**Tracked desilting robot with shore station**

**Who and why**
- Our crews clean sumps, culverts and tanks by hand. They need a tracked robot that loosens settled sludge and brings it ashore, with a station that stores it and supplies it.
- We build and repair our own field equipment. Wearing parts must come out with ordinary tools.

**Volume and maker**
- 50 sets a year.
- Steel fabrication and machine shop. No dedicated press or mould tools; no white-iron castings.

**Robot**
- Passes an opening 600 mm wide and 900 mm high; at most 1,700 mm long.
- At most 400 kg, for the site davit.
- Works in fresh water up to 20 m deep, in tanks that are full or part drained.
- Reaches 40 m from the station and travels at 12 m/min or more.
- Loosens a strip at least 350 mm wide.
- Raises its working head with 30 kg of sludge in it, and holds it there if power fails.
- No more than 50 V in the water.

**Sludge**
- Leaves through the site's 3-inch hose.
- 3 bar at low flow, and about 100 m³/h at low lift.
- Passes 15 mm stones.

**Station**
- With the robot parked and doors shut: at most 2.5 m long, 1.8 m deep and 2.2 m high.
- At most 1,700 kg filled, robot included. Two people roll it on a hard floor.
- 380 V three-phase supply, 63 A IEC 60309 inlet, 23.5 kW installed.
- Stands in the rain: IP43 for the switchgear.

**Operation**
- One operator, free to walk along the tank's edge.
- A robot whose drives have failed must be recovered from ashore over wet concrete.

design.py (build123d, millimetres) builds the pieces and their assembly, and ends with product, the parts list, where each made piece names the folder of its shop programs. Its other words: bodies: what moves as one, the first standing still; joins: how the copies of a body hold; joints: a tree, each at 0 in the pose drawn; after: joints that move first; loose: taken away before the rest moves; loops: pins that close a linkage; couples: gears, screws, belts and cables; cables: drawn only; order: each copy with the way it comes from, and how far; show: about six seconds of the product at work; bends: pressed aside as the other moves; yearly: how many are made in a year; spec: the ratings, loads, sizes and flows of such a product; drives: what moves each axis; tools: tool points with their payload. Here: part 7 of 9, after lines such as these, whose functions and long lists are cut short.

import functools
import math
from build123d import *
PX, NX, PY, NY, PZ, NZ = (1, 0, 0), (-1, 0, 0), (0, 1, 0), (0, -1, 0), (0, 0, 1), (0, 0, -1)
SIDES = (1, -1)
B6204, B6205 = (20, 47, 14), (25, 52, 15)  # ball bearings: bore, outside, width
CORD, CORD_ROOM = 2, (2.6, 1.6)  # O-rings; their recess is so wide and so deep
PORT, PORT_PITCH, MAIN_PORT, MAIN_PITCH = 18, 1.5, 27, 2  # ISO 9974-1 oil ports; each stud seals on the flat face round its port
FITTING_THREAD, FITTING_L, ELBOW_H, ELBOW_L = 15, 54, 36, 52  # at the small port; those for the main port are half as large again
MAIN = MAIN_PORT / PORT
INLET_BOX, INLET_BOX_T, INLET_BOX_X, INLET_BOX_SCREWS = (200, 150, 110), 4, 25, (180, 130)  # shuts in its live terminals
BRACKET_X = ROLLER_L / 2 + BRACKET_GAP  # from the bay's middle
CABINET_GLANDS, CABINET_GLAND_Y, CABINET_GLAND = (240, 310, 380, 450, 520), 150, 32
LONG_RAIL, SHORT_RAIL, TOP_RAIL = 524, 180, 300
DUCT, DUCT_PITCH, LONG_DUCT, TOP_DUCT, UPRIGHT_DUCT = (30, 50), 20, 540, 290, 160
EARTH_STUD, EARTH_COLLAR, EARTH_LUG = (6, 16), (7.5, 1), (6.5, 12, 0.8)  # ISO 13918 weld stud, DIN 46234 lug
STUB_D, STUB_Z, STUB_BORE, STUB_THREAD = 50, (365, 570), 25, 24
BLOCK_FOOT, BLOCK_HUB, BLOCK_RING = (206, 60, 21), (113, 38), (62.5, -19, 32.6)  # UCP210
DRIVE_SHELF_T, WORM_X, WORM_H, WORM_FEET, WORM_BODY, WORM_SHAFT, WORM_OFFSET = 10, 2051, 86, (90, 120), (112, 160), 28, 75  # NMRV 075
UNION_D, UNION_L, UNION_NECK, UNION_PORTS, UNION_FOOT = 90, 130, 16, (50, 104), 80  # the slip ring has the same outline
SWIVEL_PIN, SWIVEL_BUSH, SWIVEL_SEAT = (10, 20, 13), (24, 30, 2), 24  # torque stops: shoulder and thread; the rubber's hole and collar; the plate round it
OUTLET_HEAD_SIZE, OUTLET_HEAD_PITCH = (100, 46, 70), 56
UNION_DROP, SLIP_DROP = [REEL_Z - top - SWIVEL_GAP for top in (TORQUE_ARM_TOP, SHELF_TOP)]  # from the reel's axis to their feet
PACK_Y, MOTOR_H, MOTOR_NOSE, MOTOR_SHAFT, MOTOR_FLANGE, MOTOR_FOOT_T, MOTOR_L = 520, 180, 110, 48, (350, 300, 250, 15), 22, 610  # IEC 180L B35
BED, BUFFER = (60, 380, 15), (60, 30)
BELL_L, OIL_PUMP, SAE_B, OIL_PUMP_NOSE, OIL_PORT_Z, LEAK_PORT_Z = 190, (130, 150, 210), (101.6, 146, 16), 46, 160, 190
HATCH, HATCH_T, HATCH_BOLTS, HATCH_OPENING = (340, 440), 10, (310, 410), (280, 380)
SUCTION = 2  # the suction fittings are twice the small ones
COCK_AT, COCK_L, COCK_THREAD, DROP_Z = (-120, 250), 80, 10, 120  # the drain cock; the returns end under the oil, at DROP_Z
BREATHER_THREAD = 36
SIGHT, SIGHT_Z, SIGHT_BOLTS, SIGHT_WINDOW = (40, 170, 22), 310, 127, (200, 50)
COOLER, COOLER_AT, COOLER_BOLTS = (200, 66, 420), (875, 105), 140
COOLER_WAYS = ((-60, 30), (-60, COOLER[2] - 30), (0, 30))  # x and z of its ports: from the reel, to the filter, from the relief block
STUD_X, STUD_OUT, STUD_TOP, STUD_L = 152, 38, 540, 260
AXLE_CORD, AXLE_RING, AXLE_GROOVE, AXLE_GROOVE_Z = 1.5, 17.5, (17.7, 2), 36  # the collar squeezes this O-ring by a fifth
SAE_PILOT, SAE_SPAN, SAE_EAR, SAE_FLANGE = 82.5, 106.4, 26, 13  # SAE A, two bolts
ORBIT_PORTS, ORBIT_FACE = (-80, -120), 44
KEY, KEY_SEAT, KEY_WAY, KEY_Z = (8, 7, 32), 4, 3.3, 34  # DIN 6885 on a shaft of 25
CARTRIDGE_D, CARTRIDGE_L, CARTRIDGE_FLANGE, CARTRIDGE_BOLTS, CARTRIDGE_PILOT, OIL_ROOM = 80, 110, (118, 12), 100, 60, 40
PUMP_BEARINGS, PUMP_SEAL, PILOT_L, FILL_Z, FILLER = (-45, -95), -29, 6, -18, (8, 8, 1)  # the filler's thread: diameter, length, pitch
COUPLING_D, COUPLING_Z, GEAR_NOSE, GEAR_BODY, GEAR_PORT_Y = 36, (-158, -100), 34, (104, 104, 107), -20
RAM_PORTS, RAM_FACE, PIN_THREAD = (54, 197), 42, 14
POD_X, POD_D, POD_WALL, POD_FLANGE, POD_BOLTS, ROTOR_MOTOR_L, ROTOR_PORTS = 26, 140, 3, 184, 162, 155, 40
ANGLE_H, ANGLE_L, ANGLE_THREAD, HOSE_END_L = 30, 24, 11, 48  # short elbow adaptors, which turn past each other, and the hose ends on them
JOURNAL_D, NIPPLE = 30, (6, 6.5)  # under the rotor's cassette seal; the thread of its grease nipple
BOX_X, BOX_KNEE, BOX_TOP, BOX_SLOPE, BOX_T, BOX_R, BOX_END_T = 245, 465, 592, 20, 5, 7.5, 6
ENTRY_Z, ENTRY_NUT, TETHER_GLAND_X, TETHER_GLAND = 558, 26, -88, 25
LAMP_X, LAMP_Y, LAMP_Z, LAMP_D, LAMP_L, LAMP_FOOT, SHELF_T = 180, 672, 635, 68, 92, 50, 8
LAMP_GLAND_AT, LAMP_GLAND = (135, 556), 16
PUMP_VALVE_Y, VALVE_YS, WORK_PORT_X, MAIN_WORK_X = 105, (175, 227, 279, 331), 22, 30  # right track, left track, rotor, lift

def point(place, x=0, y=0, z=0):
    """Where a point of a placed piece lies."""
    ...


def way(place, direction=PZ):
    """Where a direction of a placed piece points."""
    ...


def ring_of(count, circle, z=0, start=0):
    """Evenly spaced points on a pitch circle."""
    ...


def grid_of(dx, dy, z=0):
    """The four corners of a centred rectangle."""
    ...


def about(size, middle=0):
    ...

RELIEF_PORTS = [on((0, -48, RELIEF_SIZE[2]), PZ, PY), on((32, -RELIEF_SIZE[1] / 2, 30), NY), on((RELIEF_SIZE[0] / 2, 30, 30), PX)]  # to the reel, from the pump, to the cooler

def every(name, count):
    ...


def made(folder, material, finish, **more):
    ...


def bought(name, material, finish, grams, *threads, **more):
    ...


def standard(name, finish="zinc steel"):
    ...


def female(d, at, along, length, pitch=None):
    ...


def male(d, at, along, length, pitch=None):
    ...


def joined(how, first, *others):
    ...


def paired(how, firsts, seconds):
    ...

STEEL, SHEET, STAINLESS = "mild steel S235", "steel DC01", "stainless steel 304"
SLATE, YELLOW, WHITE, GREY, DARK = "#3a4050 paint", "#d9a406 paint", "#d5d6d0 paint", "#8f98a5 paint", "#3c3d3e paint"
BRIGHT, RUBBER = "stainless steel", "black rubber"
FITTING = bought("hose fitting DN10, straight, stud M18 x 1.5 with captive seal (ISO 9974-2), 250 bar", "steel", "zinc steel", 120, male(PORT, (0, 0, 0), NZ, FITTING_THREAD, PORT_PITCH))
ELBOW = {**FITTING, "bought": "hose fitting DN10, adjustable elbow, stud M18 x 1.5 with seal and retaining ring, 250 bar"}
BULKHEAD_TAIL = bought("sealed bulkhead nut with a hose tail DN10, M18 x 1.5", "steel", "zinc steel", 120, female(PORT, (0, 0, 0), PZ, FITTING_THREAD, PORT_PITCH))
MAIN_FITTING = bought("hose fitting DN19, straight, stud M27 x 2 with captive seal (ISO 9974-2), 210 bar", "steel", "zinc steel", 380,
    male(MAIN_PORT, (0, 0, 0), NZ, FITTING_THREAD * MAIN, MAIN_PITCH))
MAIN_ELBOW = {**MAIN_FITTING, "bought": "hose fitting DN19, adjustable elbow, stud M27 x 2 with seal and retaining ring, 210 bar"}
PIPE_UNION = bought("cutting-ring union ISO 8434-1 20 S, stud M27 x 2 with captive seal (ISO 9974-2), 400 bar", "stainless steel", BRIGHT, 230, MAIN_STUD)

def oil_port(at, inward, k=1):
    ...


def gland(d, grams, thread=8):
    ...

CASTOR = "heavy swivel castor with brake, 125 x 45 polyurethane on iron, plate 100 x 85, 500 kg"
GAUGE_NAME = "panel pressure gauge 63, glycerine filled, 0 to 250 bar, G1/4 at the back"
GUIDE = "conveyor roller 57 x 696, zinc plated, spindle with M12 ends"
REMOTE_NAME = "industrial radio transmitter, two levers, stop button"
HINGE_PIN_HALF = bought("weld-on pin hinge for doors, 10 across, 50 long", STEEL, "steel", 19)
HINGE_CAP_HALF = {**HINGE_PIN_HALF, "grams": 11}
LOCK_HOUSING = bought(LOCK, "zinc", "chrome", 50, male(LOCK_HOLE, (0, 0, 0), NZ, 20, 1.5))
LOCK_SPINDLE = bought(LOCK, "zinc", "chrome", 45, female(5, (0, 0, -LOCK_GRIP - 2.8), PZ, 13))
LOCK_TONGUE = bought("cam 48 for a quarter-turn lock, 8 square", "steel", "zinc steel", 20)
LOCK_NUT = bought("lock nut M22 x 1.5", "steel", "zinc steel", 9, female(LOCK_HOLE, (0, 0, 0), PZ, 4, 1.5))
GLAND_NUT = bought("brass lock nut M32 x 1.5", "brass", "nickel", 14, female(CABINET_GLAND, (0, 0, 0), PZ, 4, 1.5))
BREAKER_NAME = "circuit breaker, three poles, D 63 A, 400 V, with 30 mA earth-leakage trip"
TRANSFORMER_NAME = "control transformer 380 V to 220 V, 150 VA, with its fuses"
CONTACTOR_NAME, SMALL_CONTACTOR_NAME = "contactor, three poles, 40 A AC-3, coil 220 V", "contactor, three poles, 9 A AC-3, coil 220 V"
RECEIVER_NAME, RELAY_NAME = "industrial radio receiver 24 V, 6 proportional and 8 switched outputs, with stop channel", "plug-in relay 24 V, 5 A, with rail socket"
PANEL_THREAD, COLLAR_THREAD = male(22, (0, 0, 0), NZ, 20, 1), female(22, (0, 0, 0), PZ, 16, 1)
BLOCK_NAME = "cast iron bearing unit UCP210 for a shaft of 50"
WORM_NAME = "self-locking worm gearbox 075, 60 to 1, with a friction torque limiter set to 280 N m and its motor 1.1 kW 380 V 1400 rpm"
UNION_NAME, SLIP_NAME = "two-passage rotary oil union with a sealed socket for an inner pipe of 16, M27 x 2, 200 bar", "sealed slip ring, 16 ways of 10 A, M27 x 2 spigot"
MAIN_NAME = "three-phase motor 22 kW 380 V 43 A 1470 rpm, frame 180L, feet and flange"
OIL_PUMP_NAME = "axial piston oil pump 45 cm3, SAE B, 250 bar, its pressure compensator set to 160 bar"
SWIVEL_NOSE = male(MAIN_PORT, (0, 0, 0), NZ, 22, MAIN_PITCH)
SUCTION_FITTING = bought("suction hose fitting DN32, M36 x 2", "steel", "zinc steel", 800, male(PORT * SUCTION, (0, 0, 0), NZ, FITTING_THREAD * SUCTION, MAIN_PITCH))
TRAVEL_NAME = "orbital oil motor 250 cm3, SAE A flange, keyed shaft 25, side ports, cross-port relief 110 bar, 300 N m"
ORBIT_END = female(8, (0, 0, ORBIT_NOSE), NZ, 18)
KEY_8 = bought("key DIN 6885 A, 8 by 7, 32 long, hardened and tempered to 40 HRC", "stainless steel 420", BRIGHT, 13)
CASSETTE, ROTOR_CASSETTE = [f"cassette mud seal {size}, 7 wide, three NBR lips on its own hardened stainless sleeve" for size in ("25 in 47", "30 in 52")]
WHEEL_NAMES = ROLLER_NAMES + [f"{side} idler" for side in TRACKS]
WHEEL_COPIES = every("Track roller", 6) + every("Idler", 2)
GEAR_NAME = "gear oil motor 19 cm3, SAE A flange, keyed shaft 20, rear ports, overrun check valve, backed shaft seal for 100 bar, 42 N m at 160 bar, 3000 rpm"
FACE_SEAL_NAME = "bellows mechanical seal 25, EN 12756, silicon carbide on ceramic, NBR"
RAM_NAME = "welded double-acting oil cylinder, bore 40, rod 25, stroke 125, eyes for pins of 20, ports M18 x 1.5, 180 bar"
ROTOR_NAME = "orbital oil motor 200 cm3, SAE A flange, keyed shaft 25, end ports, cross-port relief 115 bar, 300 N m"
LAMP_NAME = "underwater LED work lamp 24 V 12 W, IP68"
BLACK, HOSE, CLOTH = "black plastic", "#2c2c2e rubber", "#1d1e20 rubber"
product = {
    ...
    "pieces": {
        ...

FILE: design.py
        "Claw": made("claw", STAINLESS, GREY),
        "Claw web": made("claw_web", STAINLESS, GREY),
        "Lifting eye": made("lifting_eye", STAINLESS, GREY),
        "Guard": made("guard", STAINLESS, GREY),
        "Guard lip": made("guard_lip", STAINLESS, GREY),
        "Flare": made("flare", STAINLESS, GREY),
        "Clamp bar": made("clamp_bar", STAINLESS, GREY),
        "Clamp jaw": made("clamp_jaw", "acetal (POM)", BLACK),
        "Clamp cover": made("clamp_cover", STAINLESS, BRIGHT),
        "Feed pipe": made("feed_pipe", STAINLESS, BRIGHT),
        "Motor pipe": made("motor_pipe", STAINLESS, BRIGHT),
        "Lamp shelf": made("lamp_shelf", STAINLESS, GREY),
        "Foot lug": made("foot_lug", STAINLESS, GREY),
        "Stay tab": made("stay_tab", STAINLESS, GREY),
        "Board post": made("board_post", STAINLESS, GREY),
        "Lid": made("lid", STAINLESS, DARK),
        "Stop ring": made("stop_ring", STAINLESS, BRIGHT),
        "Manifold": made("manifold", "aluminium 6061-T6", "#55585a anodised aluminium"),
        "Manifold gasket": made("manifold_gasket", "rubber NBR", RUBBER),
        "Lid gasket": made("lid_gasket", "rubber NBR", RUBBER),
        "Terminal board": made("terminal_board", "FR4", "green plastic"),
        "Castor plate": bought(CASTOR, "steel", "zinc steel", 450),
        "Castor fork": bought(CASTOR, "steel", "zinc steel", 850),
        "Castor wheel": bought(CASTOR, "cast iron", "brass", 1200),
        "Castor tyre": bought(CASTOR, "polyurethane", "#55554f plastic", 190),
        "Gauge case": bought(GAUGE_NAME, "stainless steel", "chrome", 210),
        "Gauge dial": bought(GAUGE_NAME, "aluminium", "white paint", 8),
        "Gauge glass": bought(GAUGE_NAME, "glass", "clear", 22),
        "Supply inlet": bought("panel inlet IEC 60309, 63 A 400 V, 3P+N+E", "PA6", "red plastic", 520),
        "Ramp chain": bought("link chain DIN5685-C 5 x 35, 9 links, 160 kg, zinc-plated", "steel", "zinc steel", 150),
        "Chain clip": bought("R-clip 2 mm, for 8 to 10 mm pin, DIN11024, stainless A2", "spring steel", BRIGHT, 2.4, flexible=True),
        "Guide roller": bought(GUIDE, "steel", "zinc steel", 2100),
        "Roller spindle": bought(GUIDE, "steel", "zinc steel", 1050, *[male(12, (0, 0, s * BRACKET_X), (0, 0, s), 22) for s in SIDES]),
        "Locker hinge pin": HINGE_PIN_HALF,
        "Locker hinge cap": bought("screw-on leaf of a pin hinge for doors, 10 across", STEEL, "zinc steel", 18),
        "Locker lock": LOCK_HOUSING,
        "Locker spindle": LOCK_SPINDLE,
        "Locker cam": LOCK_TONGUE,
        "Locker lock nut": LOCK_NUT,
        "Remote": bought(REMOTE_NAME, "PA6-GF30", "#c8202a plastic", 900),
        "Remote levers": bought(REMOTE_NAME, "PA6", "black plastic", 400),
        "Cabinet hinge pin": HINGE_PIN_HALF,
        "Cabinet hinge cap": HINGE_CAP_HALF,
        "Earth stud": bought("weld stud M6 x 16, ISO 13918 PT, steel 4.8, copper plated", STEEL, "copper", 3, male(6, (0, 0, 2), PZ, EARTH_STUD[1] - 2)),
        "Earth lug": bought("crimped ring lug DIN 46234 for M6 and 10 mm2", "copper", "tin", 2.4),
        "Aerial": bought("433 MHz whip aerial with a magnet in its foot", "ferrite magnet", BLACK, 45),
        "Cabinet gland": gland(CABINET_GLAND, 110),  # each with a split insert for its cables
        "Gland nut": GLAND_NUT,
        "Inlet box": bought("back box for a panel inlet, 200 x 150 x 110, IP67, with its rim seal", "PC", "#c9cbc8 plastic", 620,
            *[female(4, p, PZ, 12) for p in grid_of(*INLET_BOX_SCREWS)]),
        "Earth bar": bought("brass earth bar, six screw ways for 16 mm2", "brass", "brass", 55),
        "Wall plug": bought("oval rubber blanking plug 20 x 9", "rubber NBR", RUBBER, 1.3),
        "Long rail": bought(f"top-hat rail 35 x 7.5, cut to {LONG_RAIL}", "steel", "zinc steel", 180),
        "Short rail": bought(f"top-hat rail 35 x 7.5, cut to {SHORT_RAIL}", "steel", "zinc steel", 62),
        "Upper rail": bought(f"top-hat rail 35 x 7.5, cut to {TOP_RAIL}", "steel", "zinc steel", 103),
        "Long duct": bought(f"slotted wiring duct 30 x 50, cut to {LONG_DUCT}", "PVC", "#8a8c8e plastic", 105),
        "Upper duct": bought(f"slotted wiring duct 30 x 50, cut to {TOP_DUCT}", "PVC", "#8a8c8e plastic", 57),
        "Upright duct": bought(f"slotted wiring duct 30 x 50, cut to {UPRIGHT_DUCT}", "PVC", "#8a8c8e plastic", 31),
        "Long duct cover": bought(f"wiring duct cover 30, cut to {LONG_DUCT}", "PVC", "#8a8c8e plastic", 45),
        "Upper duct cover": bought(f"wiring duct cover 30, cut to {TOP_DUCT}", "PVC", "#8a8c8e plastic", 24),
        "Upright duct cover": bought(f"wiring duct cover 30, cut to {UPRIGHT_DUCT}", "PVC", "#8a8c8e plastic", 13),
        "Main breaker": bought(BREAKER_NAME, "PA6 V0", "white plastic", 520),
        "Breaker lever": bought(BREAKER_NAME, "PA6 V0", "red plastic", 10),
        "Power supply": bought("rail power supply, two phases of 180 to 550 V in, 24 V out, 10 A, 240 W, trims to 28 V, short-circuit proof", "aluminium", "#1f8fc0 paint", 1000),
        "Fuse holder": bought("rail fuse holder 10 x 38 with a 10 A aM fuse", "PA6 V0", "white plastic", 60),
        "Phase monitor": bought("phase monitor relay 380 V", "PC V0", "white plastic", 130),
        "Star-delta timer": bought("star-delta timer relay 220 V", "PC V0", "white plastic", 130),
        "Transformer": bought(TRANSFORMER_NAME, "steel", "black paint", 2600),
        "Transformer terminal": bought(TRANSFORMER_NAME, "PA6 V0", "red plastic", 25),
        "Contactor": bought(CONTACTOR_NAME, "PA6 V0", "#47525c plastic", 1100),
        "Armature": bought(CONTACTOR_NAME, "PA6 V0", "#e04a2c plastic", 5),
        "Stop relay": bought("safety relay 24 V for the stop circuit", "PA6 V0", "black plastic", 180),
        "Receiver": bought(RECEIVER_NAME, "ABS V0", "black plastic", 480),
        "Receiver terminal": bought(RECEIVER_NAME, "PA6 V0", "#58b88a plastic", 30),
        "Relay socket": bought(RELAY_NAME, "PA6 V0", "black plastic", 35),
        "Relay": bought(RELAY_NAME, "PC V0", "#c9cbc8 plastic", 30),
        "Valve contactor": bought("contactor, four poles, 12 A, coil 24 V", "PA6 V0", "white plastic", 230),
        "Small contactor": bought(SMALL_CONTACTOR_NAME, "PA6 V0", "#47525c plastic", 300),
        "Small armature": bought(SMALL_CONTACTOR_NAME, "PA6 V0", "#e04a2c plastic", 2),
        "Overload relay": bought("thermal overload relay 20 to 32 A", "bakelite", "black plastic", 430),
        "Small overload relay": bought("thermal overload relay 1 to 3.5 A", "bakelite", "black plastic", 250),
        "Fan overload relay": bought("thermal overload relay 0.25 to 0.4 A, trips on a lost phase", "bakelite", "black plastic", 250),
        "Terminal strip": bought("rail terminals, 18 ways of 2.5 mm2", "PA6 V0", "#cfc79a plastic", 150),
        "Cabinet lock": LOCK_HOUSING,
        "Cabinet spindle": LOCK_SPINDLE,
        "Cabinet cam": LOCK_TONGUE,
        "Red lamp": bought("LED indicator 22, red, 220 V", "PC", "red plastic", 18, PANEL_THREAD),
        "Green lamp": bought("LED indicator 22, green, 220 V", "PC", "#16a070 plastic", 18, PANEL_THREAD),
        "Lamp nut": bought("collar nut M22 x 1", "PA6", "black plastic", 5, COLLAR_THREAD),
        "Push button": bought("flush button head 22", "PA6", "green plastic", 20, PANEL_THREAD),
        "Stop button": bought("latching mushroom head 22, for the stop circuit", "PA6", "red plastic", 35, PANEL_THREAD),
        "Contact block": bought("contact block with its collar, 1 NO and 1 NC, 10 A", "PA6 V0", "#22252a plastic", 45, COLLAR_THREAD),
        "Tether": bought("tether hose 50 m: two compact oil hoses DN19 (ISO 11237 R17, 210 bar, least bend radius 120) and a cable 16 x 1.5, in a nylon sleeve",
            "rubber NBR", RUBBER, 115000),
        "Pillow block": bought(BLOCK_NAME, "cast iron", "#2c3a34 paint", 2300),
        "Block ring": bought(BLOCK_NAME, "bearing steel 100Cr6", "steel", 420, female(10, (STUB_D / 2, 0, BLOCK_RING[2] - 8), PX, 6)),
        "Ring screw": standard("ISO4026 M10x10"),
        "Sprocket screw": standard("ISO4026 M8x12"),
        "Reel key": bought("key DIN 6885 A, 14 by 9, 63 long", "steel C45", "steel", 58),
        "Chain wheel": bought("chain wheel for 12B-1, 35 teeth, on a long weld-in hub, bore 50 with keyway", "steel C45", "blackened steel", 4400,
            female(8, (STUB_D / 2 + 3.8, 0, 20), PX, 13)),
        "Pinion": bought("hubbed chain wheel for 12B-1, 15 teeth, bore 28 with keyway", "steel C45", "blackened steel", 950,
            female(8, (WORM_SHAFT / 2 + KEY_WAY, 0, 20), PX, 13)),
        "Reel chain": bought("simplex roller chain ISO 606 12B, 70 links", "steel", "blackened steel", 1530),
        "Reel motor": bought(WORM_NAME, "aluminium", "#27466e paint", 21500, *[female(10, p, PZ, 18) for p in grid_of(*WORM_FEET, -WORM_H)]),
        "Reel motor shaft": bought(WORM_NAME, "steel", "steel", 700),
        "Union case": bought(UNION_NAME, "steel", "zinc steel", 3600, female(8, (-UNION_DROP, 0, UNION_FOOT), PX, SWIVEL_PIN[2] + 2),
            *[oil_port((0, s * UNION_D / 2, z), (0, -s, 0), MAIN) for s, z in zip(SIDES, UNION_PORTS)]),
        "Union core": bought(UNION_NAME, "steel", "steel", 1000, SWIVEL_NOSE),
        "Outlet head": bought("outlet head of a two-passage oil union, with a sealed socket for the inner pipe, M27 x 2", "steel", "zinc steel", 2100, SWIVEL_NOSE,
            *[oil_port((x, 0, OUTLET_HEAD_SIZE[2]), NZ, MAIN) for x in about(OUTLET_HEAD_PITCH)]),
        "Slip ring case": bought(SLIP_NAME, "aluminium", "aluminium", 700, female(8, (-SLIP_DROP, 0, UNION_FOOT), PX, SWIVEL_PIN[2] + 2)),
        "Slip ring core": bought(SLIP_NAME, "aluminium", "aluminium", 350, SWIVEL_NOSE),
        "Swivel bolt": bought("shoulder screw 10 x 20, M8, ISO 7379, 12.9", "alloy steel 12.9", "blackened steel", 27, male(8, (0, 0, 0), NZ, SWIVEL_PIN[2])),
        "Swivel bush": bought("soft rubber collar bush, 10 in 24, for a plate of 10, 40 Shore A", "rubber NBR", RUBBER, 8),
        "Buffer": bought("rubber machine mount 60 by 30, two studs M12", "rubber NR", RUBBER, 260, male(12, (0, 0, 0), NZ, BED[2] - 1),
            male(12, (0, 0, BUFFER[1]), PZ, 37)),
        "Main motor": bought(MAIN_NAME, "cast iron", "#27466e paint", 178000),
        "Main shaft": bought(MAIN_NAME, "steel", "steel", 3000),
        "Bell housing": bought("bell housing 350 for an SAE B pump", "aluminium", "aluminium", 6500,
            *[female(16, p, PZ, 22) for p in ring_of(4, MOTOR_FLANGE[1], start=45)], *[female(12, p, NZ, 20) for p in ring_of(2, SAE_B[1], BELL_L)]),
        "Jaw coupling": bought("jaw coupling size 42 with its spider, bores 48 and 25 with keyways", "steel", "blackened steel", 3600),
        "Oil pump": bought(OIL_PUMP_NAME, "cast iron", "#27466e paint", 20000, oil_port((0, OIL_PUMP[1] / 2, LEAK_PORT_Z), NY),
            *[oil_port((s * OIL_PUMP[0] / 2, 0, OIL_PORT_Z), (-s, 0, 0), k) for s, k in zip(SIDES, (MAIN, SUCTION))]),
        "Oil pump shaft": bought(OIL_PUMP_NAME, "steel", "steel", 400),
        "Return filter": bought("tank-top return filter 160 l/min, 20 micron", "aluminium", "aluminium", 1900, oil_port((48, 0, 34), NX, MAIN)),
        "Breather": bought("screw-in filler breather with sieve and seal, M36 x 2", "steel", "chrome", 260, male(BREATHER_THREAD, (0, 0, 0), NZ, HATCH_T, MAIN_PITCH)),
        "Sight gauge": bought("oil level gauge with thermometer, low-level float switch and 70 C thermostat, 127 between its two sealed bolts M10", "PA12",
            "#d8c890 plastic", 260,
            *[male(10, (0, y, 0), NZ, 16) for y in about(SIGHT_BOLTS)]),
        "Suction valve": bought("ball valve DN32 with a lever that locks open, M36 x 2", "brass", "nickel", 750,
            male(PORT * SUCTION, (0, 0, 0), NZ, FITTING_THREAD * SUCTION, MAIN_PITCH), oil_port((0, 0, COCK_L), NZ, SUCTION)),
        "Tank seal": bought("bonded seal M36, 36.7 x 46 x 2, nitrile", "steel", "zinc steel", 7),
        "Drain cock": bought("tank drain ball valve DN20, sealed stud M32 x 1.5", "brass", "nickel", 480, male(CABINET_GLAND, (0, 0, 0), NZ, COCK_THREAD, 1.5)),
        "Strainer": bought("suction strainer 100 l/min, M36 x 2", "aluminium", "aluminium", 400, female(PORT * SUCTION, (0, 0, 0), PZ, 28, MAIN_PITCH)),
        "Suction fitting": SUCTION_FITTING,
        "Suction elbow": {**SUCTION_FITTING, "bought": "suction hose elbow DN32, adjustable, M36 x 2"},
        "Cooler": bought("air-blast oil cooler 100 l/min, two inlets, with a guarded fan 380 V 120 W", "aluminium", "black paint", 8000,
            *[oil_port((x, COOLER[1] / 2, z), NY, MAIN) for x, z in COOLER_WAYS], *[female(8, (x, 0, 0), PZ, 12) for x in about(COOLER_BOLTS)]),
        "Relief block": bought("pilot-operated relief valve in its line body, 100 l/min, set to 180 bar, with a vent valve that is open at rest, coil 24 V 8 W",
            "cast iron", "#1c3f8a paint", 6500,
            *[oil_port(point(port), way(port, NZ), MAIN) for port in RELIEF_PORTS], *[female(10, (-25, y, 0), PZ, 18) for y in about(100)]),
        "Leak elbow": ELBOW,
        "Station elbow": MAIN_ELBOW,
        "Station fitting": MAIN_FITTING,
        "Tie stud": standard(f"ROD M16x{STUD_L}", BRIGHT),
        "Travel motor": bought(TRAVEL_NAME, "cast iron", "black paint", 6200, *[oil_port((ORBIT_FACE, 0, z), NX) for z in ORBIT_PORTS]),
        "Travel shaft": bought(TRAVEL_NAME, "steel", "steel", 600, ORBIT_END),
        "Travel fitting": FITTING,
        "Sprocket key": KEY_8,
        "Hub pin": bought("slotted spring pin ISO 8752 10 x 20, heavy, stainless", "stainless steel", BRIGHT, 7.7),
        "Lock washer": bought("pair of wedge-locking washers DIN 25201 for M8, 13.5 by 2", "stainless steel", BRIGHT, 1.3),
        "Wheel bearing outer": standard("BEARING 6204", "steel"),
        "Wheel bearing inner": standard("BEARING 6204", "steel"),
        "Wheel seal": bought(CASSETTE, "rubber NBR", RUBBER, 14),  # the hubs are filled with grease, so that depth presses no water in
        "Seal sleeve": bought(CASSETTE, "stainless steel", BRIGHT, 9),
        "Axle ring": standard(f"ORING {AXLE_RING}x{AXLE_CORD}", RUBBER),
        "Track": bought("endless rubber track band 120 x 60 x 39, with steel cords and inserts", "rubber NR", RUBBER, 13000),
        "Pump lip seal": bought("lip seal DIN 3760 AS, 25 in 47, 7 wide, NBR", "rubber NBR", RUBBER, 12),
        "Filler screw": bought("taper screw plug DIN 906 M8 x 1", "stainless steel", BRIGHT, 2, male(FILLER[0], (0, 0, 0), NZ, *FILLER[1:])),
        "Cartridge ring": standard(f"ORING {CARTRIDGE_PILOT}x{CORD}", RUBBER),
        "Adaptor ring": standard(f"ORING {B6205[1]}x{CORD}", RUBBER),
        "Motor ring": standard(f"ORING {SAE_PILOT}x{CORD}", RUBBER),
        "Bonded seal": bought("bonded seal M6, 6.7 x 11 x 1, nitrile, 400 bar", "steel", "zinc steel", 0.35),
        "Manifold seal": bought("bonded seal M8, 8.7 x 14 x 1, nitrile, 400 bar", "stainless steel", BRIGHT, 0.6),
        "Pipe washer": standard("ISO7089 M10", BRIGHT),
        "Pump bearing outer": standard("BEARING 6205", "steel"),
        "Pump bearing inner": standard("BEARING 6205", "steel"),
        "Pump key": bought("key DIN 6885 A, 6 by 6, 20 long", "steel C45", "steel", 5),
        "Pump motor": bought(GEAR_NAME, "cast iron", "black paint", 4800, *[oil_port((s * MAIN_WORK_X, GEAR_PORT_Y, -GEAR_BODY[2]), PZ, MAIN) for s in SIDES]),
        "Pump motor shaft": bought(GEAR_NAME, "steel", "steel", 190),
        "Pump fitting": PIPE_UNION,
        "Seal seat": bought(FACE_SEAL_NAME, "ceramic", "white plastic", 20),
        "Seal head": bought(FACE_SEAL_NAME, "stainless steel", BRIGHT, 60),
        "Rotor hub": made("sprocket_hub", "stainless steel 420", BRIGHT),
        "Pivot bush": bought("oil-filled bronze collar bush ISO 2795, 25 in 32, 20 long", "sintered bronze", "bronze", 52),
        "Ring pin": bought("slotted spring pin ISO 8752 4 x 8, stainless", "stainless steel", BRIGHT, 0.5),
        "Lift barrel": bought(RAM_NAME, "steel", "black paint", 2300, *[oil_port((0, -RAM_FACE, z), PY) for z in RAM_PORTS]),
        "Lift rod": bought(RAM_NAME, "steel", "chrome", 1450),
        "Lift elbow": ELBOW,
        "Suction cuff": bought("hose clamp 98 to 103 with its bolt, on the cuff of the suction hose", "rubber NR", RUBBER, 190),
        "Rotor motor": bought(ROTOR_NAME, "cast iron", "black paint", 5900, *[oil_port((x, 0, -ROTOR_MOTOR_L), PZ) for x in about(ROTOR_PORTS)]),
        "Rotor shaft": bought(ROTOR_NAME, "steel", "steel", 600, ORBIT_END),
        "Rotor key": KEY_8,
        "Rotor elbow": bought("adjustable elbow adaptor 12 L, stud M18 x 1.5 with seal and retaining ring, 250 bar", "steel", "zinc steel", 110,
            male(PORT, (0, 0, 0), NZ, FITTING_THREAD, PORT_PITCH), male(PORT, (ANGLE_L, 0, ANGLE_H), NX, ANGLE_THREAD, PORT_PITCH)),
        "Rotor tail": bought("hose end DN10 with swivel nut 12 L, M18 x 1.5, 250 bar", "steel", "zinc steel", 85, female(PORT, (0, 0, 0), PZ, ANGLE_THREAD, PORT_PITCH)),
        "Rotor bearing outer": standard("BEARING 6205", "steel"),
        "Rotor bearing inner": standard("BEARING 6205", "steel"),
        "Rotor seal": bought(ROTOR_CASSETTE, "rubber NBR", RUBBER, 16),
        "Rotor sleeve": bought(ROTOR_CASSETTE, "stainless steel", BRIGHT, 11),
        "Grease nipple": bought("flush grease nipple DIN 3405 A, M6", "stainless steel", BRIGHT, 2, male(NIPPLE[0], (0, 0, 0), NZ, NIPPLE[1])),
        "Pump valve": bought("4/2 directional oil valve ISO 4401-05, at rest P shut and A and B to tank, one coil 24 V 36 W, 120 l/min", "cast iron", "#27466e paint",
            3900),
        "Track valve": bought("4/3 proportional oil valve ISO 4401-03, closed centre, 0 to 7 l/min, two coils 24 V 30 W", "cast iron", "#27466e paint", 1950),
        "Rotor valve": bought("4/3 proportional oil valve ISO 4401-03, closed centre, 0 to 20 l/min, two coils 24 V 30 W", "cast iron", "#27466e paint", 1950),
        "Valve": bought("4/3 directional oil valve ISO 4401-03, at rest P shut and A and B to tank, two coils 24 V 30 W", "cast iron", "#27466e paint", 1950),
        # the restrictors pass 2 l/min to the lift, and brake it on the way down, so that the checks stay open
        "Lock valve": bought("sandwich lock valve ISO 4401-03, leak-free pilot-operated checks in A and B, 3 to 1, restrictors of 0.6 in its cylinder ports",
            "steel", "blackened steel", 900),
        "Return relief": bought("screw-in safety valve with a free outlet and a soft seat, opens at 60 bar, 65 l/min at 80 bar, stud M18 x 1.5 with captive seal",
            "stainless steel", BRIGHT, 130, male(PORT, (0, 0, 0), NZ, FITTING_THREAD, PORT_PITCH)),
        "Sequence valve": bought("sandwich valve ISO 4401-05 in P: sequence valve set to 120 bar, and pressure-compensated flow regulator fixed at 57 l/min",
            "cast iron", "#27466e paint", 3000),
        "Box fitting": FITTING,
        "Main fitting": MAIN_FITTING,
        "Gallery plug": bought("port plug M27 x 2 with its seal", "steel", "zinc steel", 55, male(MAIN_PORT, (0, 0, 0), NZ, 8, MAIN_PITCH)),
        "Bulkhead tail": BULKHEAD_TAIL,
        "Main tail": bought("sealed bulkhead nut M27 x 2 with a cutting-ring union 20 S", "stainless steel", BRIGHT, 240,
            female(MAIN_PORT, (0, 0, 0), PZ, FITTING_THREAD * MAIN - BOX_END_T + 2, MAIN_PITCH)),
        "Tether gland": gland(TETHER_GLAND, 70, 12),
        "Tether gland nut": bought("brass lock nut M25 x 1.5", "brass", "nickel", 10, female(TETHER_GLAND, (0, 0, 0), PZ, 4, 1.5)),
        "Lamp gland": gland(LAMP_GLAND, 25, 12),
        "Lamp gland nut": bought("brass lock nut M16 x 1.5", "brass", "nickel", 5, female(LAMP_GLAND, (0, 0, 0), PZ, 4, 1.5)),
        "Work lamp": bought(LAMP_NAME, "stainless steel", BRIGHT, 750, female(8, (0, 0, -LAMP_FOOT), PZ, 14)),
        "Lamp glass": bought(LAMP_NAME, "glass", "clear", 28),
        # the crawler has the pressure's plug and the return's socket, so the two hoses can't be crossed
        "Coupler": bought("quick coupler ISO 7241-A, 3/4 inch, 250 bar, with the crimped ends of its two hoses", "steel", "zinc steel", 1700),
        "Beam screw": standard("ISO7380 M10x60"),
        "Castor bolt": standard("ISO4017 M8x12"),
        "Panel screw": standard("ISO4017 M8x10"),
        "Gauge nut": standard("ISO4032 M3"),
        "Gauge screw": standard("ISO7045 M3x8"),
        "Inlet nut": standard("ISO4032 M4"),
        "Inlet screw": standard("ISO7045 M4x12"),
        "Ramp pivot": standard("ISO4762 M12x50"),
        "Chain bolt": standard("ISO4017 M8x25"),
        "Chain nut": standard("ISO4032 M8"),
        "Bracket bolt": standard("ISO4017 M10x35"),
        "Bracket nut": standard("ISO4032 M10"),
        "Spindle nut": standard("ISO4032 M12"),
        "Locker cam screw": standard("ISO7045 M5x10"),
        "Cabinet bolt": standard("ISO4017 M6x12"),
        "Plate screw": standard("ISO4762 M6x12"),
        "Rail screw": standard("ISO7045 M4x8"),
        "Earth screw": standard("ISO7380 M6x16"),
        "Earth nut": standard("ISO4032 M6"),
        "Stub bolt": standard("ISO4017 M8x20"),
        "Block bolt": standard("ISO4017 M16x90"),
        "Block nut": standard("ISO4032 M16"),
        "Reel motor bolt": standard("ISO4017 M10x25"),
        "Bell bolt": standard("ISO4017 M16x35"),
        "Oil pump bolt": standard("ISO4017 M12x35"),
        "Hatch bolt": standard("ISO4017 M8x20"),
        "Relief bolt": standard("ISO4017 M10x20"),
        "Stud nut": standard("ISO4032 M16", BRIGHT),
        "Travel motor screw": standard("ISO4762 M12x25", BRIGHT),
        "Pillar bolt": standard("ISO4017 M10x25", BRIGHT),
        "Sprocket bolt": standard("ISO4017 M8x20", BRIGHT),
        "Hub bolt": standard("ISO4017 M8x20", BRIGHT),
        "Tension bolt": standard("ISO4017 M16x80", BRIGHT),
        "Tension nut": standard("ISO4032 M16", BRIGHT),
        "Inner axle bolt": standard("ISO4017 M12x25", BRIGHT),
        "Outer axle bolt": standard("ISO4017 M12x25", BRIGHT),
        "Cartridge bolt": standard("ISO4017 M8x20", BRIGHT),
        "Adaptor screw": standard("ISO4762 M6x25", BRIGHT),
        "Pump motor screw": standard("ISO4762 M10x25", BRIGHT),
        "Casing bolt": standard("ISO4017 M8x40", BRIGHT),
        "Stay bolt": standard("ISO4017 M8x16", BRIGHT),
        "Pin bolt": standard("ISO4017 M8x16", BRIGHT),
        "Hood bolt": standard("ISO4017 M12x20", BRIGHT),
        "Skirt nut": standard("ISO4032 M6", BRIGHT),
        "Skirt bolt": standard("ISO4017 M6x20", BRIGHT),
        "Rotor hub bolt": standard("ISO4017 M8x20", BRIGHT),
        "Rotor motor screw": standard("ISO4762 M12x25", BRIGHT),
        "Cheek bolt": standard("ISO4017 M6x12", BRIGHT),
        "Manifold bolt": standard("ISO4017 M8x20", BRIGHT),
        "Pump valve screw": standard("ISO4762 M6x120", BRIGHT),
        "Clamp bolt": standard("ISO4017 M10x55", BRIGHT),
        "Valve screw": standard("ISO4762 M5x50", BRIGHT),
        "Lift valve screw": standard("ISO4762 M5x90", BRIGHT),
        "Board screw": standard("ISO7045 M4x10", BRIGHT),
        "Lid bolt": standard("ISO4017 M8x30", BRIGHT),
    },
    "bodies": {
        "station": ["Sill-1"],
        "crawler": [
            "Hull side-1", "Hull side-2", "Hull floor-1", "Stern-1", "Bulkhead-1", "Saddle-1", "Saddle-2", *every("Chock", 4), "Pivot boss-1", "Pivot boss-2",
                *every("Tie stud", 4), *every("Stud nut", 4), *every("Pillar", 8), "Tension bar-1", "Tension bar-2", "Motor plate-1", "Motor plate-2", "Travel motor-1",
                "Travel motor-2", *every("Travel motor screw", 4), *every("Pillar bolt", 8), *every("Travel fitting", 4), *every("Wheel bearing inner", 16),
                *every("Bearing spacer", 8), *every("Axle", 8), *every("Axle ring", 8), *every("Axle collar", 8), *every("Seal sleeve", 16),
                "Idler fork-1", "Idler fork-2", "Tension bolt-1", "Tension bolt-2",
                "Tension nut-1", "Tension nut-2", "Track plate-1", "Track plate-2", *every("Inner axle bolt", 8), *every("Outer axle bolt", 10), "Track-1", "Track-2",
            "Back plate-1", "Cartridge-1", "Filler screw-1", "Cartridge ring-1", "Adaptor ring-1", "Motor ring-1", *every("Bonded seal", 4), "Pipe washer-1",
                "Pipe washer-2", "Hose bead-1", *every("Cartridge bolt", 4), "Pump lip seal-1", "Pump bearing outer-1", "Pump bearing outer-2", "Motor adaptor-1",
                *every("Adaptor screw", 4), "Pump motor-1", "Pump motor screw-1", "Pump motor screw-2", "Pump fitting-1", "Pump fitting-2", "Seal seat-1",
                "Casing gasket-1", "Casing-1", *every("Casing bolt", 6), "Pipe gasket-1", "Pipe flange-1", "Discharge pipe-1", "Pipe stay-1", "Pillar bolt-9",
                "Pillar bolt-10", "Stay bolt-1", "Motor pipe-1", "Motor pipe-2",
            "Pivot pin-1", "Pivot pin-2", *every("End washer", 7)[3:], *every("Pin bolt", 4), "Foot pin-1", "Suction cuff-1",
            "Box shell-1", "Box rear-1", "Box front-1", "Box rim-1", "Box rib-1", "Box rib-2", "Rib tie-1", *every("Claw", 4), *every("Claw web", 4),
                *every("Lifting eye", 4), "Guard-1", "Guard lip-1", *every("Flare", 3), "Lamp shelf-1", "Lamp shelf-2", "Foot lug-1", "Foot lug-2", "Stay tab-1",
                *every("Board post", 4), "Manifold gasket-1", "Manifold-1", *every("Manifold bolt", 8), *every("Manifold seal", 8),
            "Clamp bar-1", "Clamp jaw-1", "Clamp jaw-2", "Clamp cover-1", "Clamp bolt-1", "Sequence valve-1", *every("Pump fitting", 6)[2:], "Feed pipe-1", "Feed pipe-2",
            *every("Stop ring", 26), "Pump valve-1", "Track valve-1", "Track valve-2", "Rotor valve-1", "Valve-1", *every("Pump valve screw", 4), *every("Valve screw", 12),
                "Lock valve-1", *every("Lift valve screw", 4), "Return relief-1",
                *every("Box fitting", 12), *every("Main fitting", 2), "Gallery plug-1", "Gallery plug-2", *every("Bulkhead tail", 4), "Main tail-1", "Main tail-2",
                "Tether gland-1", "Tether gland nut-1", "Lamp gland-1", "Lamp gland-2", "Lamp gland nut-1", "Lamp gland nut-2",
            "Terminal board-1", *every("Board screw", 4), "Lid gasket-1", "Lid-1", *every("Lid bolt", 18), *every("Stud nut", 8)[4:], "Work lamp-1", "Work lamp-2",
                "Lamp glass-1", "Lamp glass-2", "Manifold bolt-9", "Manifold bolt-10",
        ],
        **{f"castor {k}": [f"Castor fork-{k}"] for k in range(1, 5)},
        **{f"castor wheel {k}": [f"Castor wheel-{k}", f"Castor tyre-{k}"] for k in range(1, 5)},
        "ramp": ["Ramp-1", *every("Ramp rib", 6), "Ramp tube-1", "Catch pin-1", "Catch pin-2"],
        "left clip": ["Chain clip-1"],
        "right clip": ["Chain clip-2"],
        "left chain": ["Ramp chain-1"],
        "right chain": ["Ramp chain-2"],
        **{f"guide roller {k}": [f"Guide roller-{k}"] for k in (1, 2)},
        "locker door": ["Locker door-1", "Locker hinge cap-1", "Locker hinge cap-2", *every("Gauge screw", 7)[3:], *every("Gauge nut", 7)[3:], "Locker lock-1", "Locker lock nut-1"],
        "locker lock": ["Locker spindle-1", "Locker cam-1", "Locker cam screw-1"],
        "cabinet door": ["Cabinet door-1", "Cabinet hinge cap-1", "Cabinet hinge cap-2", "Cabinet lock-1", "Locker lock nut-2", "Red lamp-1", *every("Green lamp", 4),
            *every("Lamp nut", 5), *every("Push button", 4), "Stop button-1", *every("Contact block", 5), "Earth stud-3", "Earth lug-3", "Earth nut-3",
            "Loom strip-1", "Short loom strip-1"],
        "cabinet lock": ["Cabinet spindle-1", "Cabinet cam-1", "Locker cam screw-2"],
        "reel": ["Reel disc-1", "Reel disc-2", "Reel rim-1", "Reel rim-2", "Reel core-1", "Drive stub-1", "Oil stub-1", "Stub flange-1", "Stub flange-2",
            *every("Stub bolt", 12), "Tether-1", "Block ring-1", "Block ring-2", "Ring screw-1", "Ring screw-2", "Reel key-1", "Chain wheel-1", "Sprocket screw-1",
            "Union core-1", "Inner pipe-1", "Outlet head-1", "Slip ring core-1", "Station fitting-1", "Station fitting-2"],
        "reel drive": ["Reel motor shaft-1", "Pinion-1", "Sprocket screw-2"],
        "oil pump": ["Main shaft-1", "Jaw coupling-1", "Oil pump shaft-1"],
        "right sprocket": ["Sprocket-1", "Travel shaft-1", "Sprocket key-1", "Sprocket hub-1", *every("Sprocket bolt", 4), "End washer-1", "Lock washer-1", "Hub bolt-1",
            *every("Hub pin", 2)],
        "left sprocket": ["Sprocket-2", "Travel shaft-2", "Sprocket key-2", "Sprocket hub-2", *every("Sprocket bolt", 8)[4:], "End washer-2", "Lock washer-2",
            "Hub bolt-2", *every("Hub pin", 4)[2:]],
        **{name: [WHEEL_COPIES[k], *every("Wheel bearing outer", 16)[k::8], *every("Wheel seal", 16)[k::8]] for k, name in enumerate(WHEEL_NAMES)},
        "impeller": ["Impeller-1", "Pump shaft-1", "Pump bearing inner-1", "Pump bearing inner-2", *every("Pump key", 3), "Coupling-1", "Pump motor shaft-1",
            "Seal head-1", "End washer-3", "Lock washer-3", "Hub bolt-3"],
        "head": ["Arm-1", "Arm-2", "Carrier floor-1", "Carrier front-1", "Lift lug-1", "Lift lug-2", "Upright-1", "Pivot bush-1", "Pivot bush-2", "End washer-8",
            "End washer-9", "Pin bolt-5", "Pin bolt-6", "Tip pin-1", "Pin spacer-1", "Pin spacer-2", "Hood-1", "Motor cheek-1", "Bearing cheek-1", "Cleat-1", "Cleat-2",
            "Cleat front-1", *every("Shim", 4)[2:], "Nozzle-1", "Nozzle cap-1", *every("Skirt", 3), *every("Skirt strip", 3),
                 "Suction stub-1", "Suction cuff-2", *every("Hood bolt", 5), *every("Skirt bolt", 6), *every("Skirt nut", 6), "Pod-1",
                     "Pod plate-1", "Pod flange-1", "Rotor motor-1", "Rotor motor screw-1", "Rotor motor screw-2", "Rotor elbow-1", "Rotor elbow-2",
                 "Rotor tail-1", "Rotor tail-2", "Bearing cup-1", "Rotor bearing outer-1", "Rotor seal-1", "Grease nipple-1", *every("Cheek bolt", 10)],
        "rotor": ["Drum-1", "Drum-2", "Drive disc-1", "End disc-1", "Journal-1", *every("Flight", 11), "Rotor hub-1", *every("Rotor hub bolt", 4), "Wear ring-1",
            "Ring pin-1", "Ring pin-2", "Rotor shaft-1", "Rotor key-1", "Rotor bearing inner-1", "Rotor sleeve-1", *every("Hub pin", 6)[4:]],
        "lift barrel": ["Lift barrel-1", "Lift elbow-1", "Lift elbow-2"],
        "lift rod": ["Lift rod-1"],
        **{f"coupler {k}": [f"Coupler-{k}"] for k in (1, 2)},
    },
    "joins": [
        # frame
        *joined("weld", "Sill-1", "Corner post-1", "Corner post-2", "Inner post-1", *every("Cross tube", 9), "Tab-3", "Tab-4", "Castor pad-1", "Castor pad-2",
            "Ramp lug-1", "Ramp lug-2", "Ramp seat-1", "Ramp seat-2"),
        *joined("weld", "Corner post-1", "Front top rail-1", "Front rail-1", "Cross tube-1", "Cross tube-10", "Cross tube-12", "Tab-1", "Tab-4", "Tab-21", "Tab-24",
            "Tab-25", "Tab-28", "Lifting lug-1"),
        *joined("weld", "Corner post-2", "Front top rail-1", "Brace-2", "Gusset-2", "Cross tube-9", "Cross tube-11", "Cross tube-15", "Shelf tube-1", "Tab-29", "Tab-32",
            "Tab-33", "Tab-36", "Lifting lug-2", "Chain ear-2", "Locker floor-1", "Locker hinge pin-1", "Locker hinge pin-2"),

        *joined("weld", "Front top rail-1", "Inner post-1", "Hanger-1", "Hanger-2", *every("Cross tube", 15)[11:], "Beam sleeve-1", "Beam sleeve-2", "Tab-5", "Tab-6",
            "Lifting lug-1", "Lifting lug-2", "Roof-1", "Roof-2"),
        *joined("weld", "Inner post-1", "Front rail-1", "Brace-1", "Gusset-1", "Cross tube-4", "Tab-2", "Tab-3", "Tab-5", "Tab-8", "Chain ear-1", "Cooler shelf-1",
            "Relief plate-1"),
        *joined("weld", "Hanger-1", "Brace-1", "Gusset-1", "Cross tube-13", "Reel rail-1", "Tab-6", "Tab-7", "Roller ear-1", "Roller ear-2"),
        *joined("weld", "Hanger-2", "Brace-2", "Gusset-2", "Cross tube-14", "Reel rail-2", "Roller ear-3", "Roller ear-4", "Locker floor-1", "Keeper-1"),
        *joined("weld", "Brace-1", "Gusset-1", "Reel rail-1"),
        *joined("weld", "Brace-2", "Gusset-2", "Reel rail-2"),
        *joined("weld", "Front rail-1", "Bearer-1", "Bearer-2", "Tab-1", "Tab-2"),
        *joined("weld", "Cross tube-1", "Sill-2", "Corner post-3", "Tab-21", "Tab-22", "Castor pad-1", "Castor pad-3"),
        *joined("weld", "Cross tube-2", "Sill-2", "Bed-1"),
        *joined("weld", "Cross tube-3", "Sill-2", "Bed-2"),
        *joined("weld", "Cross tube-4", "Sill-2", "Deck-1"),
        *joined("weld", "Cross tube-5", "Sill-2", "Inner post-2", "Deck-1"),
        *joined("weld", "Cross tube-6", "Sill-2", "Deck-1"),
        *joined("weld", "Cross tube-7", "Sill-2", "Deck-1"),
        *joined("weld", "Cross tube-8", "Sill-2", "Deck-1"),
        *joined("weld", "Cross tube-9", "Sill-2", "Corner post-4", "Tab-31", "Tab-32", "Castor pad-2", "Castor pad-4", "Deck-1"),
        *joined("weld", "Cross tube-10", "Corner post-3", *every("Tab", 26)[22:]),
        *joined("weld", "Cross tube-12", "Corner post-3", "Rear top rail-1", "Tab-27", "Tab-28", "Roof-2"),
        *joined("weld", "Sill-2", "Corner post-3", "Corner post-4", "Inner post-2", "Tab-9", "Tab-10", "Castor pad-3", "Castor pad-4"),
        *joined("weld", "Cross tube-11", "Corner post-4", "Tab-29", "Tab-30", "Tab-35", "Tab-36"),
        *joined("weld", "Cross tube-15", "Corner post-4", "Rear top rail-1", "Tab-33", "Tab-34", "Roof-1"),
        *joined("weld", "Shelf tube-1", "Corner post-4", "Rear tie-1", "Locker floor-1", "Locker wall-1", "Drive shelf-1"),
        *joined("weld", "Cross tube-13", "Rear top rail-1", "Roof rib-1", "Roof rib-2", "Roof-2"),
        *joined("weld", "Cross tube-14", "Rear top rail-1", "Rear hanger-1", "Roof rib-1", "Roof rib-2", "Roof-1"),
        *joined("weld", "Corner post-3", "Rear top rail-1", "Rear rail-1", "Rear rail-2", "Tab-9", "Tab-12", "Tab-13", "Tab-16", "Tab-17", "Tab-20", "Tab-22", "Tab-23",
            "Tab-26", "Tab-27", "Lifting lug-3"),
        *joined("weld", "Corner post-4", "Rear top rail-1", "Rear tie-1", "Tab-30", "Tab-31", "Tab-34", "Tab-35", "Tab-38", "Tab-39", "Lifting lug-4"),
        *joined("weld", "Reel rail-1", "Inner post-2", "Block sleeve-1", "Block sleeve-2", "Torque arm-1", "Cooler shelf-1"),
        *joined("weld", "Rear top rail-1", "Inner post-2", "Rear hanger-1", "Beam sleeve-3", "Beam sleeve-4", "Tab-19", "Tab-20", "Tab-39", "Tab-40", "Lifting lug-3",
            "Lifting lug-4", "Roof-1", "Roof-2"),
        *joined("weld", "Inner post-2", "Rear rail-1", "Rear rail-2", "Tab-10", "Tab-11", "Tab-14", "Tab-15", "Tab-18", "Tab-19", "Deck-1"),
        *joined("weld", "Bearer-1", "Rear rail-2", *every("Bearer boss", 4)),
        *joined("weld", "Bearer-2", "Rear rail-2", *every("Bearer boss", 8)[4:]),
        *joined("weld", "Reel rail-2", "Rear hanger-1", "Rear tie-1", "Block sleeve-3", "Block sleeve-4", "Locker floor-1", "Locker wall-1", "Drive shelf-1"),
        *joined("weld", "Rear hanger-1", "Rear tie-1", "Tab-37", "Tab-40"),
        *joined("weld", "Gusset-1", "Tab-7", "Tab-8"),
        *joined("weld", "Rear rail-1", *every("Tab", 14)[10:]),
        *joined("weld", "Rear rail-2", *every("Tab", 18)[14:]),
        *joined("weld", "Rear tie-1", "Tab-37", "Tab-38", "Drive shelf-1"),
        *joined("weld", "Gusset-2", "Locker floor-1"),
        *joined("weld", "Locker floor-1", "Locker wall-1"),
        *joined("weld", "Roof rib-1", "Roof-1", "Roof-2"),
        *joined("weld", "Roof rib-2", "Roof-1", "Roof-2"),
        *joined("weld", "Roof-1", "Roof-2"),
        *joined("weld", "Chain tray-1", "Reel rail-2", "Shelf tube-1", "Locker floor-1", "Drive shelf-1"),
        *joined("weld", "Chain screen-1", "Chain tray-1", "Cross tube-14", "Drive shelf-1"),
        # beam
        *joined("weld", "Roof beam-1", "Beam end-1", "Beam end-2"),
        # tank
        *joined("weld", "Tank shell-1", "Tank socket-1", "Baffle-1", "Tank end-1", "Rear tank end-1", "Tank top-1"),
        *joined("weld", "Tank end-1", "Tank foot-1", "Tank foot-2", "Tank top-1"),
        *joined("weld", "Rear tank end-1", "Tank foot-3", "Tank foot-4", "Tank top-1"),
        *joined("weld", "Tank top-1", "Hatch ring-1"),
        # reel
        *joined("weld", "Reel core-1", "Reel disc-1", "Reel disc-2"),
        *joined("weld", "Reel disc-1", "Reel rim-1"),
        *joined("weld", "Reel disc-2", "Reel rim-2"),
        # drive stub
        *joined("weld", "Drive stub-1", "Stub flange-1"),
        # oil stub
        *joined("weld", "Oil stub-1", "Stub flange-2"),
        # chassis
        *joined("weld", "Hull floor-1", "Hull side-1", "Hull side-2", "Stern-1", "Bulkhead-1"),
        *joined("weld", "Hull side-1", "Stern-1", "Bulkhead-1", "Saddle-1", "Saddle-2", "Pivot boss-1", *every("Pillar", 4), "Tension bar-1"),
        *joined("weld", "Hull side-2", "Stern-1", "Bulkhead-1", "Saddle-1", "Saddle-2", "Pivot boss-2", *every("Pillar", 8)[4:], "Tension bar-2"),
        *joined("weld", "Bulkhead-1", "Saddle-1"),
        *joined("weld", "Saddle-1", "Chock-1", "Chock-2"),
        *joined("weld", "Saddle-2", "Chock-3", "Chock-4"),
        # arms
        *joined("weld", "Carrier floor-1", "Carrier front-1", "Lift lug-1", "Lift lug-2", "Arm-1", "Arm-2", "Upright-1"),
        *joined("weld", "Carrier front-1", "Lift lug-1", "Lift lug-2", "Arm-1", "Arm-2"),
        *joined("weld", "Arm-1", "Upright-1"),
        *joined("weld", "Arm-2", "Upright-1"),
        # valve box
        *joined("weld", "Box shell-1", *every("Board post", 4), "Box rib-1", "Box rib-2", "Box rear-1", "Box front-1", *every("Lifting eye", 4), "Box rim-1"),
        *joined("weld", "Box rib-1", "Rib tie-1", "Box rear-1", "Box front-1"),
        *joined("weld", "Box rib-2", "Rib tie-1", "Box rear-1", "Box front-1"),
        *joined("weld", "Rib tie-1", "Box front-1"),
        *joined("weld", "Box front-1", "Claw-1", "Claw-2", "Claw web-1", "Claw web-2", "Foot lug-1", "Foot lug-2", "Stay tab-1", "Lamp shelf-1", "Lamp shelf-2",
            "Box rim-1"),
        *joined("weld", "Box rear-1", "Claw-3", "Claw-4", "Claw web-3", "Claw web-4", "Guard-1", "Box rim-1"),
        *joined("weld", "Claw-1", "Claw web-1"),
        *joined("weld", "Claw-2", "Claw web-2"),
        *joined("weld", "Claw-3", "Claw web-3"),
        *joined("weld", "Claw-4", "Claw web-4"),
        *joined("weld", "Guard-1", *every("Flare", 3), "Guard lip-1", "Clamp bar-1"),
        # hood
        *joined("weld", "Hood-1", "Motor cheek-1", "Bearing cheek-1", "Cleat front-1", "Cleat-1", "Cleat-2", "Nozzle-1", "Nozzle cap-1"),
        *joined("weld", "Nozzle-1", "Nozzle cap-1", "Suction stub-1"),
        *joined("weld", "Cleat front-1", "Cleat-1", "Cleat-2"),
        # drum
        *joined("weld", "End disc-1", "Journal-1", "Drum-1"),
        *joined("weld", "Drum-1", "Drive disc-1", *every("Flight", 6)),
        *joined("weld", "Drive disc-1", "Drum-2", "Flight-6"),
        *joined("weld", "Drum-2", *every("Flight", 11)[6:]),
        # pod
        *joined("weld", "Pod-1", "Pod plate-1", "Pod flange-1"),
        # discharge pipe
        *joined("weld", "Discharge pipe-1", "Pipe flange-1", "Pipe stay-1", "Hose bead-1"),
        # cabinet
        *joined("weld", "Cabinet wall-1", *every("Boss", 4), "Cabinet top-1", "Cabinet floor-1", "Cabinet front-1"),
        *joined("weld", "Cabinet top-1", "Cabinet front-1"),
        *joined("weld", "Cabinet floor-1", "Cabinet front-1"),
        *joined("weld", "Cabinet front-1", "Cabinet lip-1", "Cabinet lip-2", "Cabinet hinge pin-1", "Cabinet hinge pin-2"),
        *joined("weld", "Cabinet lip-1", "Cabinet lip-2"),
        # cabinet door
        *joined("weld", "Cabinet door-1", "Cabinet hinge cap-1", "Cabinet hinge cap-2", "Loom strip-1", "Short loom strip-1"),
        # ramp
        *joined("weld", "Ramp-1", *every("Ramp rib", 6), "Ramp tube-1"),
        *joined("weld", "Ramp rib-1", "Ramp tube-1", "Catch pin-1"),
        *joined("weld", "Ramp rib-2", "Ramp tube-1"),
        *joined("weld", "Ramp rib-3", "Ramp tube-1"),
        *joined("weld", "Ramp rib-4", "Ramp tube-1"),
        *joined("weld", "Ramp rib-5", "Ramp tube-1"),
        *joined("weld", "Ramp rib-6", "Ramp tube-1", "Catch pin-2"),
        *joined("press", "Cabinet wall-1", *every("Wall plug", 4)),
        *paired("press", every("Swivel bush", 2), ["Torque arm-1", "Drive shelf-1"]),
        *paired("glue", every("Castor tyre", 4), every("Castor wheel", 4)),  # the tyre is cast onto its wheel
        *joined("crimp", "Gauge case-1", "Gauge dial-1", "Gauge glass-1"),
        ["Remote-1", "Locker floor-1", "rests"],
        *paired("weld", every("Earth stud", 4), ["Cabinet floor-1", "Cabinet floor-1", "Cabinet door-1", "Front rail-1"]),  # masked from the paint
        ["Aerial-1", "Reel rail-1", "magnet"],
        *joined("snap", "Short rail-1", "Main breaker-1", "Power supply-1"),
        *joined("snap", "Upper rail-1", *every("Fuse holder", 3), "Phase monitor-1", "Star-delta timer-1", "Transformer-1"),
        *joined("snap", "Long rail-1", *every("Contactor", 3), "Stop relay-1", "Receiver-1"),
        *joined("snap", "Long rail-2", *every("Relay socket", 14), "Valve contactor-1", *every("Small contactor", 3)),
        *joined("snap", "Long rail-3", "Overload relay-1", "Overload relay-2", "Small overload relay-1", "Fan overload relay-1", "Terminal strip-1"),
        *paired("snap", [*every("Long duct cover", 3), "Upper duct cover-1", "Upright duct cover-1"], [*every("Long duct", 3), "Upper duct-1", "Upright duct-1"]),
        # screws and nuts on the crawler and on the reel are set with medium threadlocker
        *paired("press", every("Wheel bearing outer", 16), 2 * WHEEL_COPIES),
        *paired("press", every("Wheel seal", 16), 2 * WHEEL_COPIES),
        *paired("press", every("Seal sleeve", 16), every("Axle collar", 8) + every("Axle", 8)),
        # each cutting ring bites into its pipe
        *paired("crimp", 2 * every("Feed pipe", 2), [*every("Main tail", 2), "Pump fitting-5", "Pump fitting-6"]),
        *paired("crimp", 2 * every("Motor pipe", 2), every("Pump fitting", 4)),
        *joined("press", "Pump shaft-1", "Pump bearing inner-1", "Pump bearing inner-2", "Seal head-1"),
        ["Pump lip seal-1", "Cartridge-1", "press"],
        ["Seal seat-1", "Back plate-1", "press"],
        *paired("press", ["Pivot bush-1", "Pivot bush-2"], ["Arm-1", "Arm-2"]),
        *joined("press", "Bearing cup-1", "Rotor bearing outer-1", "Rotor seal-1"),
        ["Rotor sleeve-1", "Journal-1", "press"],
        *[join for part in ("Sprocket hub", "Sprocket") for join in paired("press", every("Hub pin", 4), sorted(2 * every(part, 2)))],
        *[join for part in ("Rotor hub-1", "Drive disc-1") for join in joined("press", part, *every("Hub pin", 6)[4:])],
        *joined("press", "Drum-2", "Wear ring-1", "Ring pin-1", "Ring pin-2"),
        *paired("clamp", ["Suction cuff-1", "Suction cuff-2"], ["Casing-1", "Suction stub-1"]),
    ],
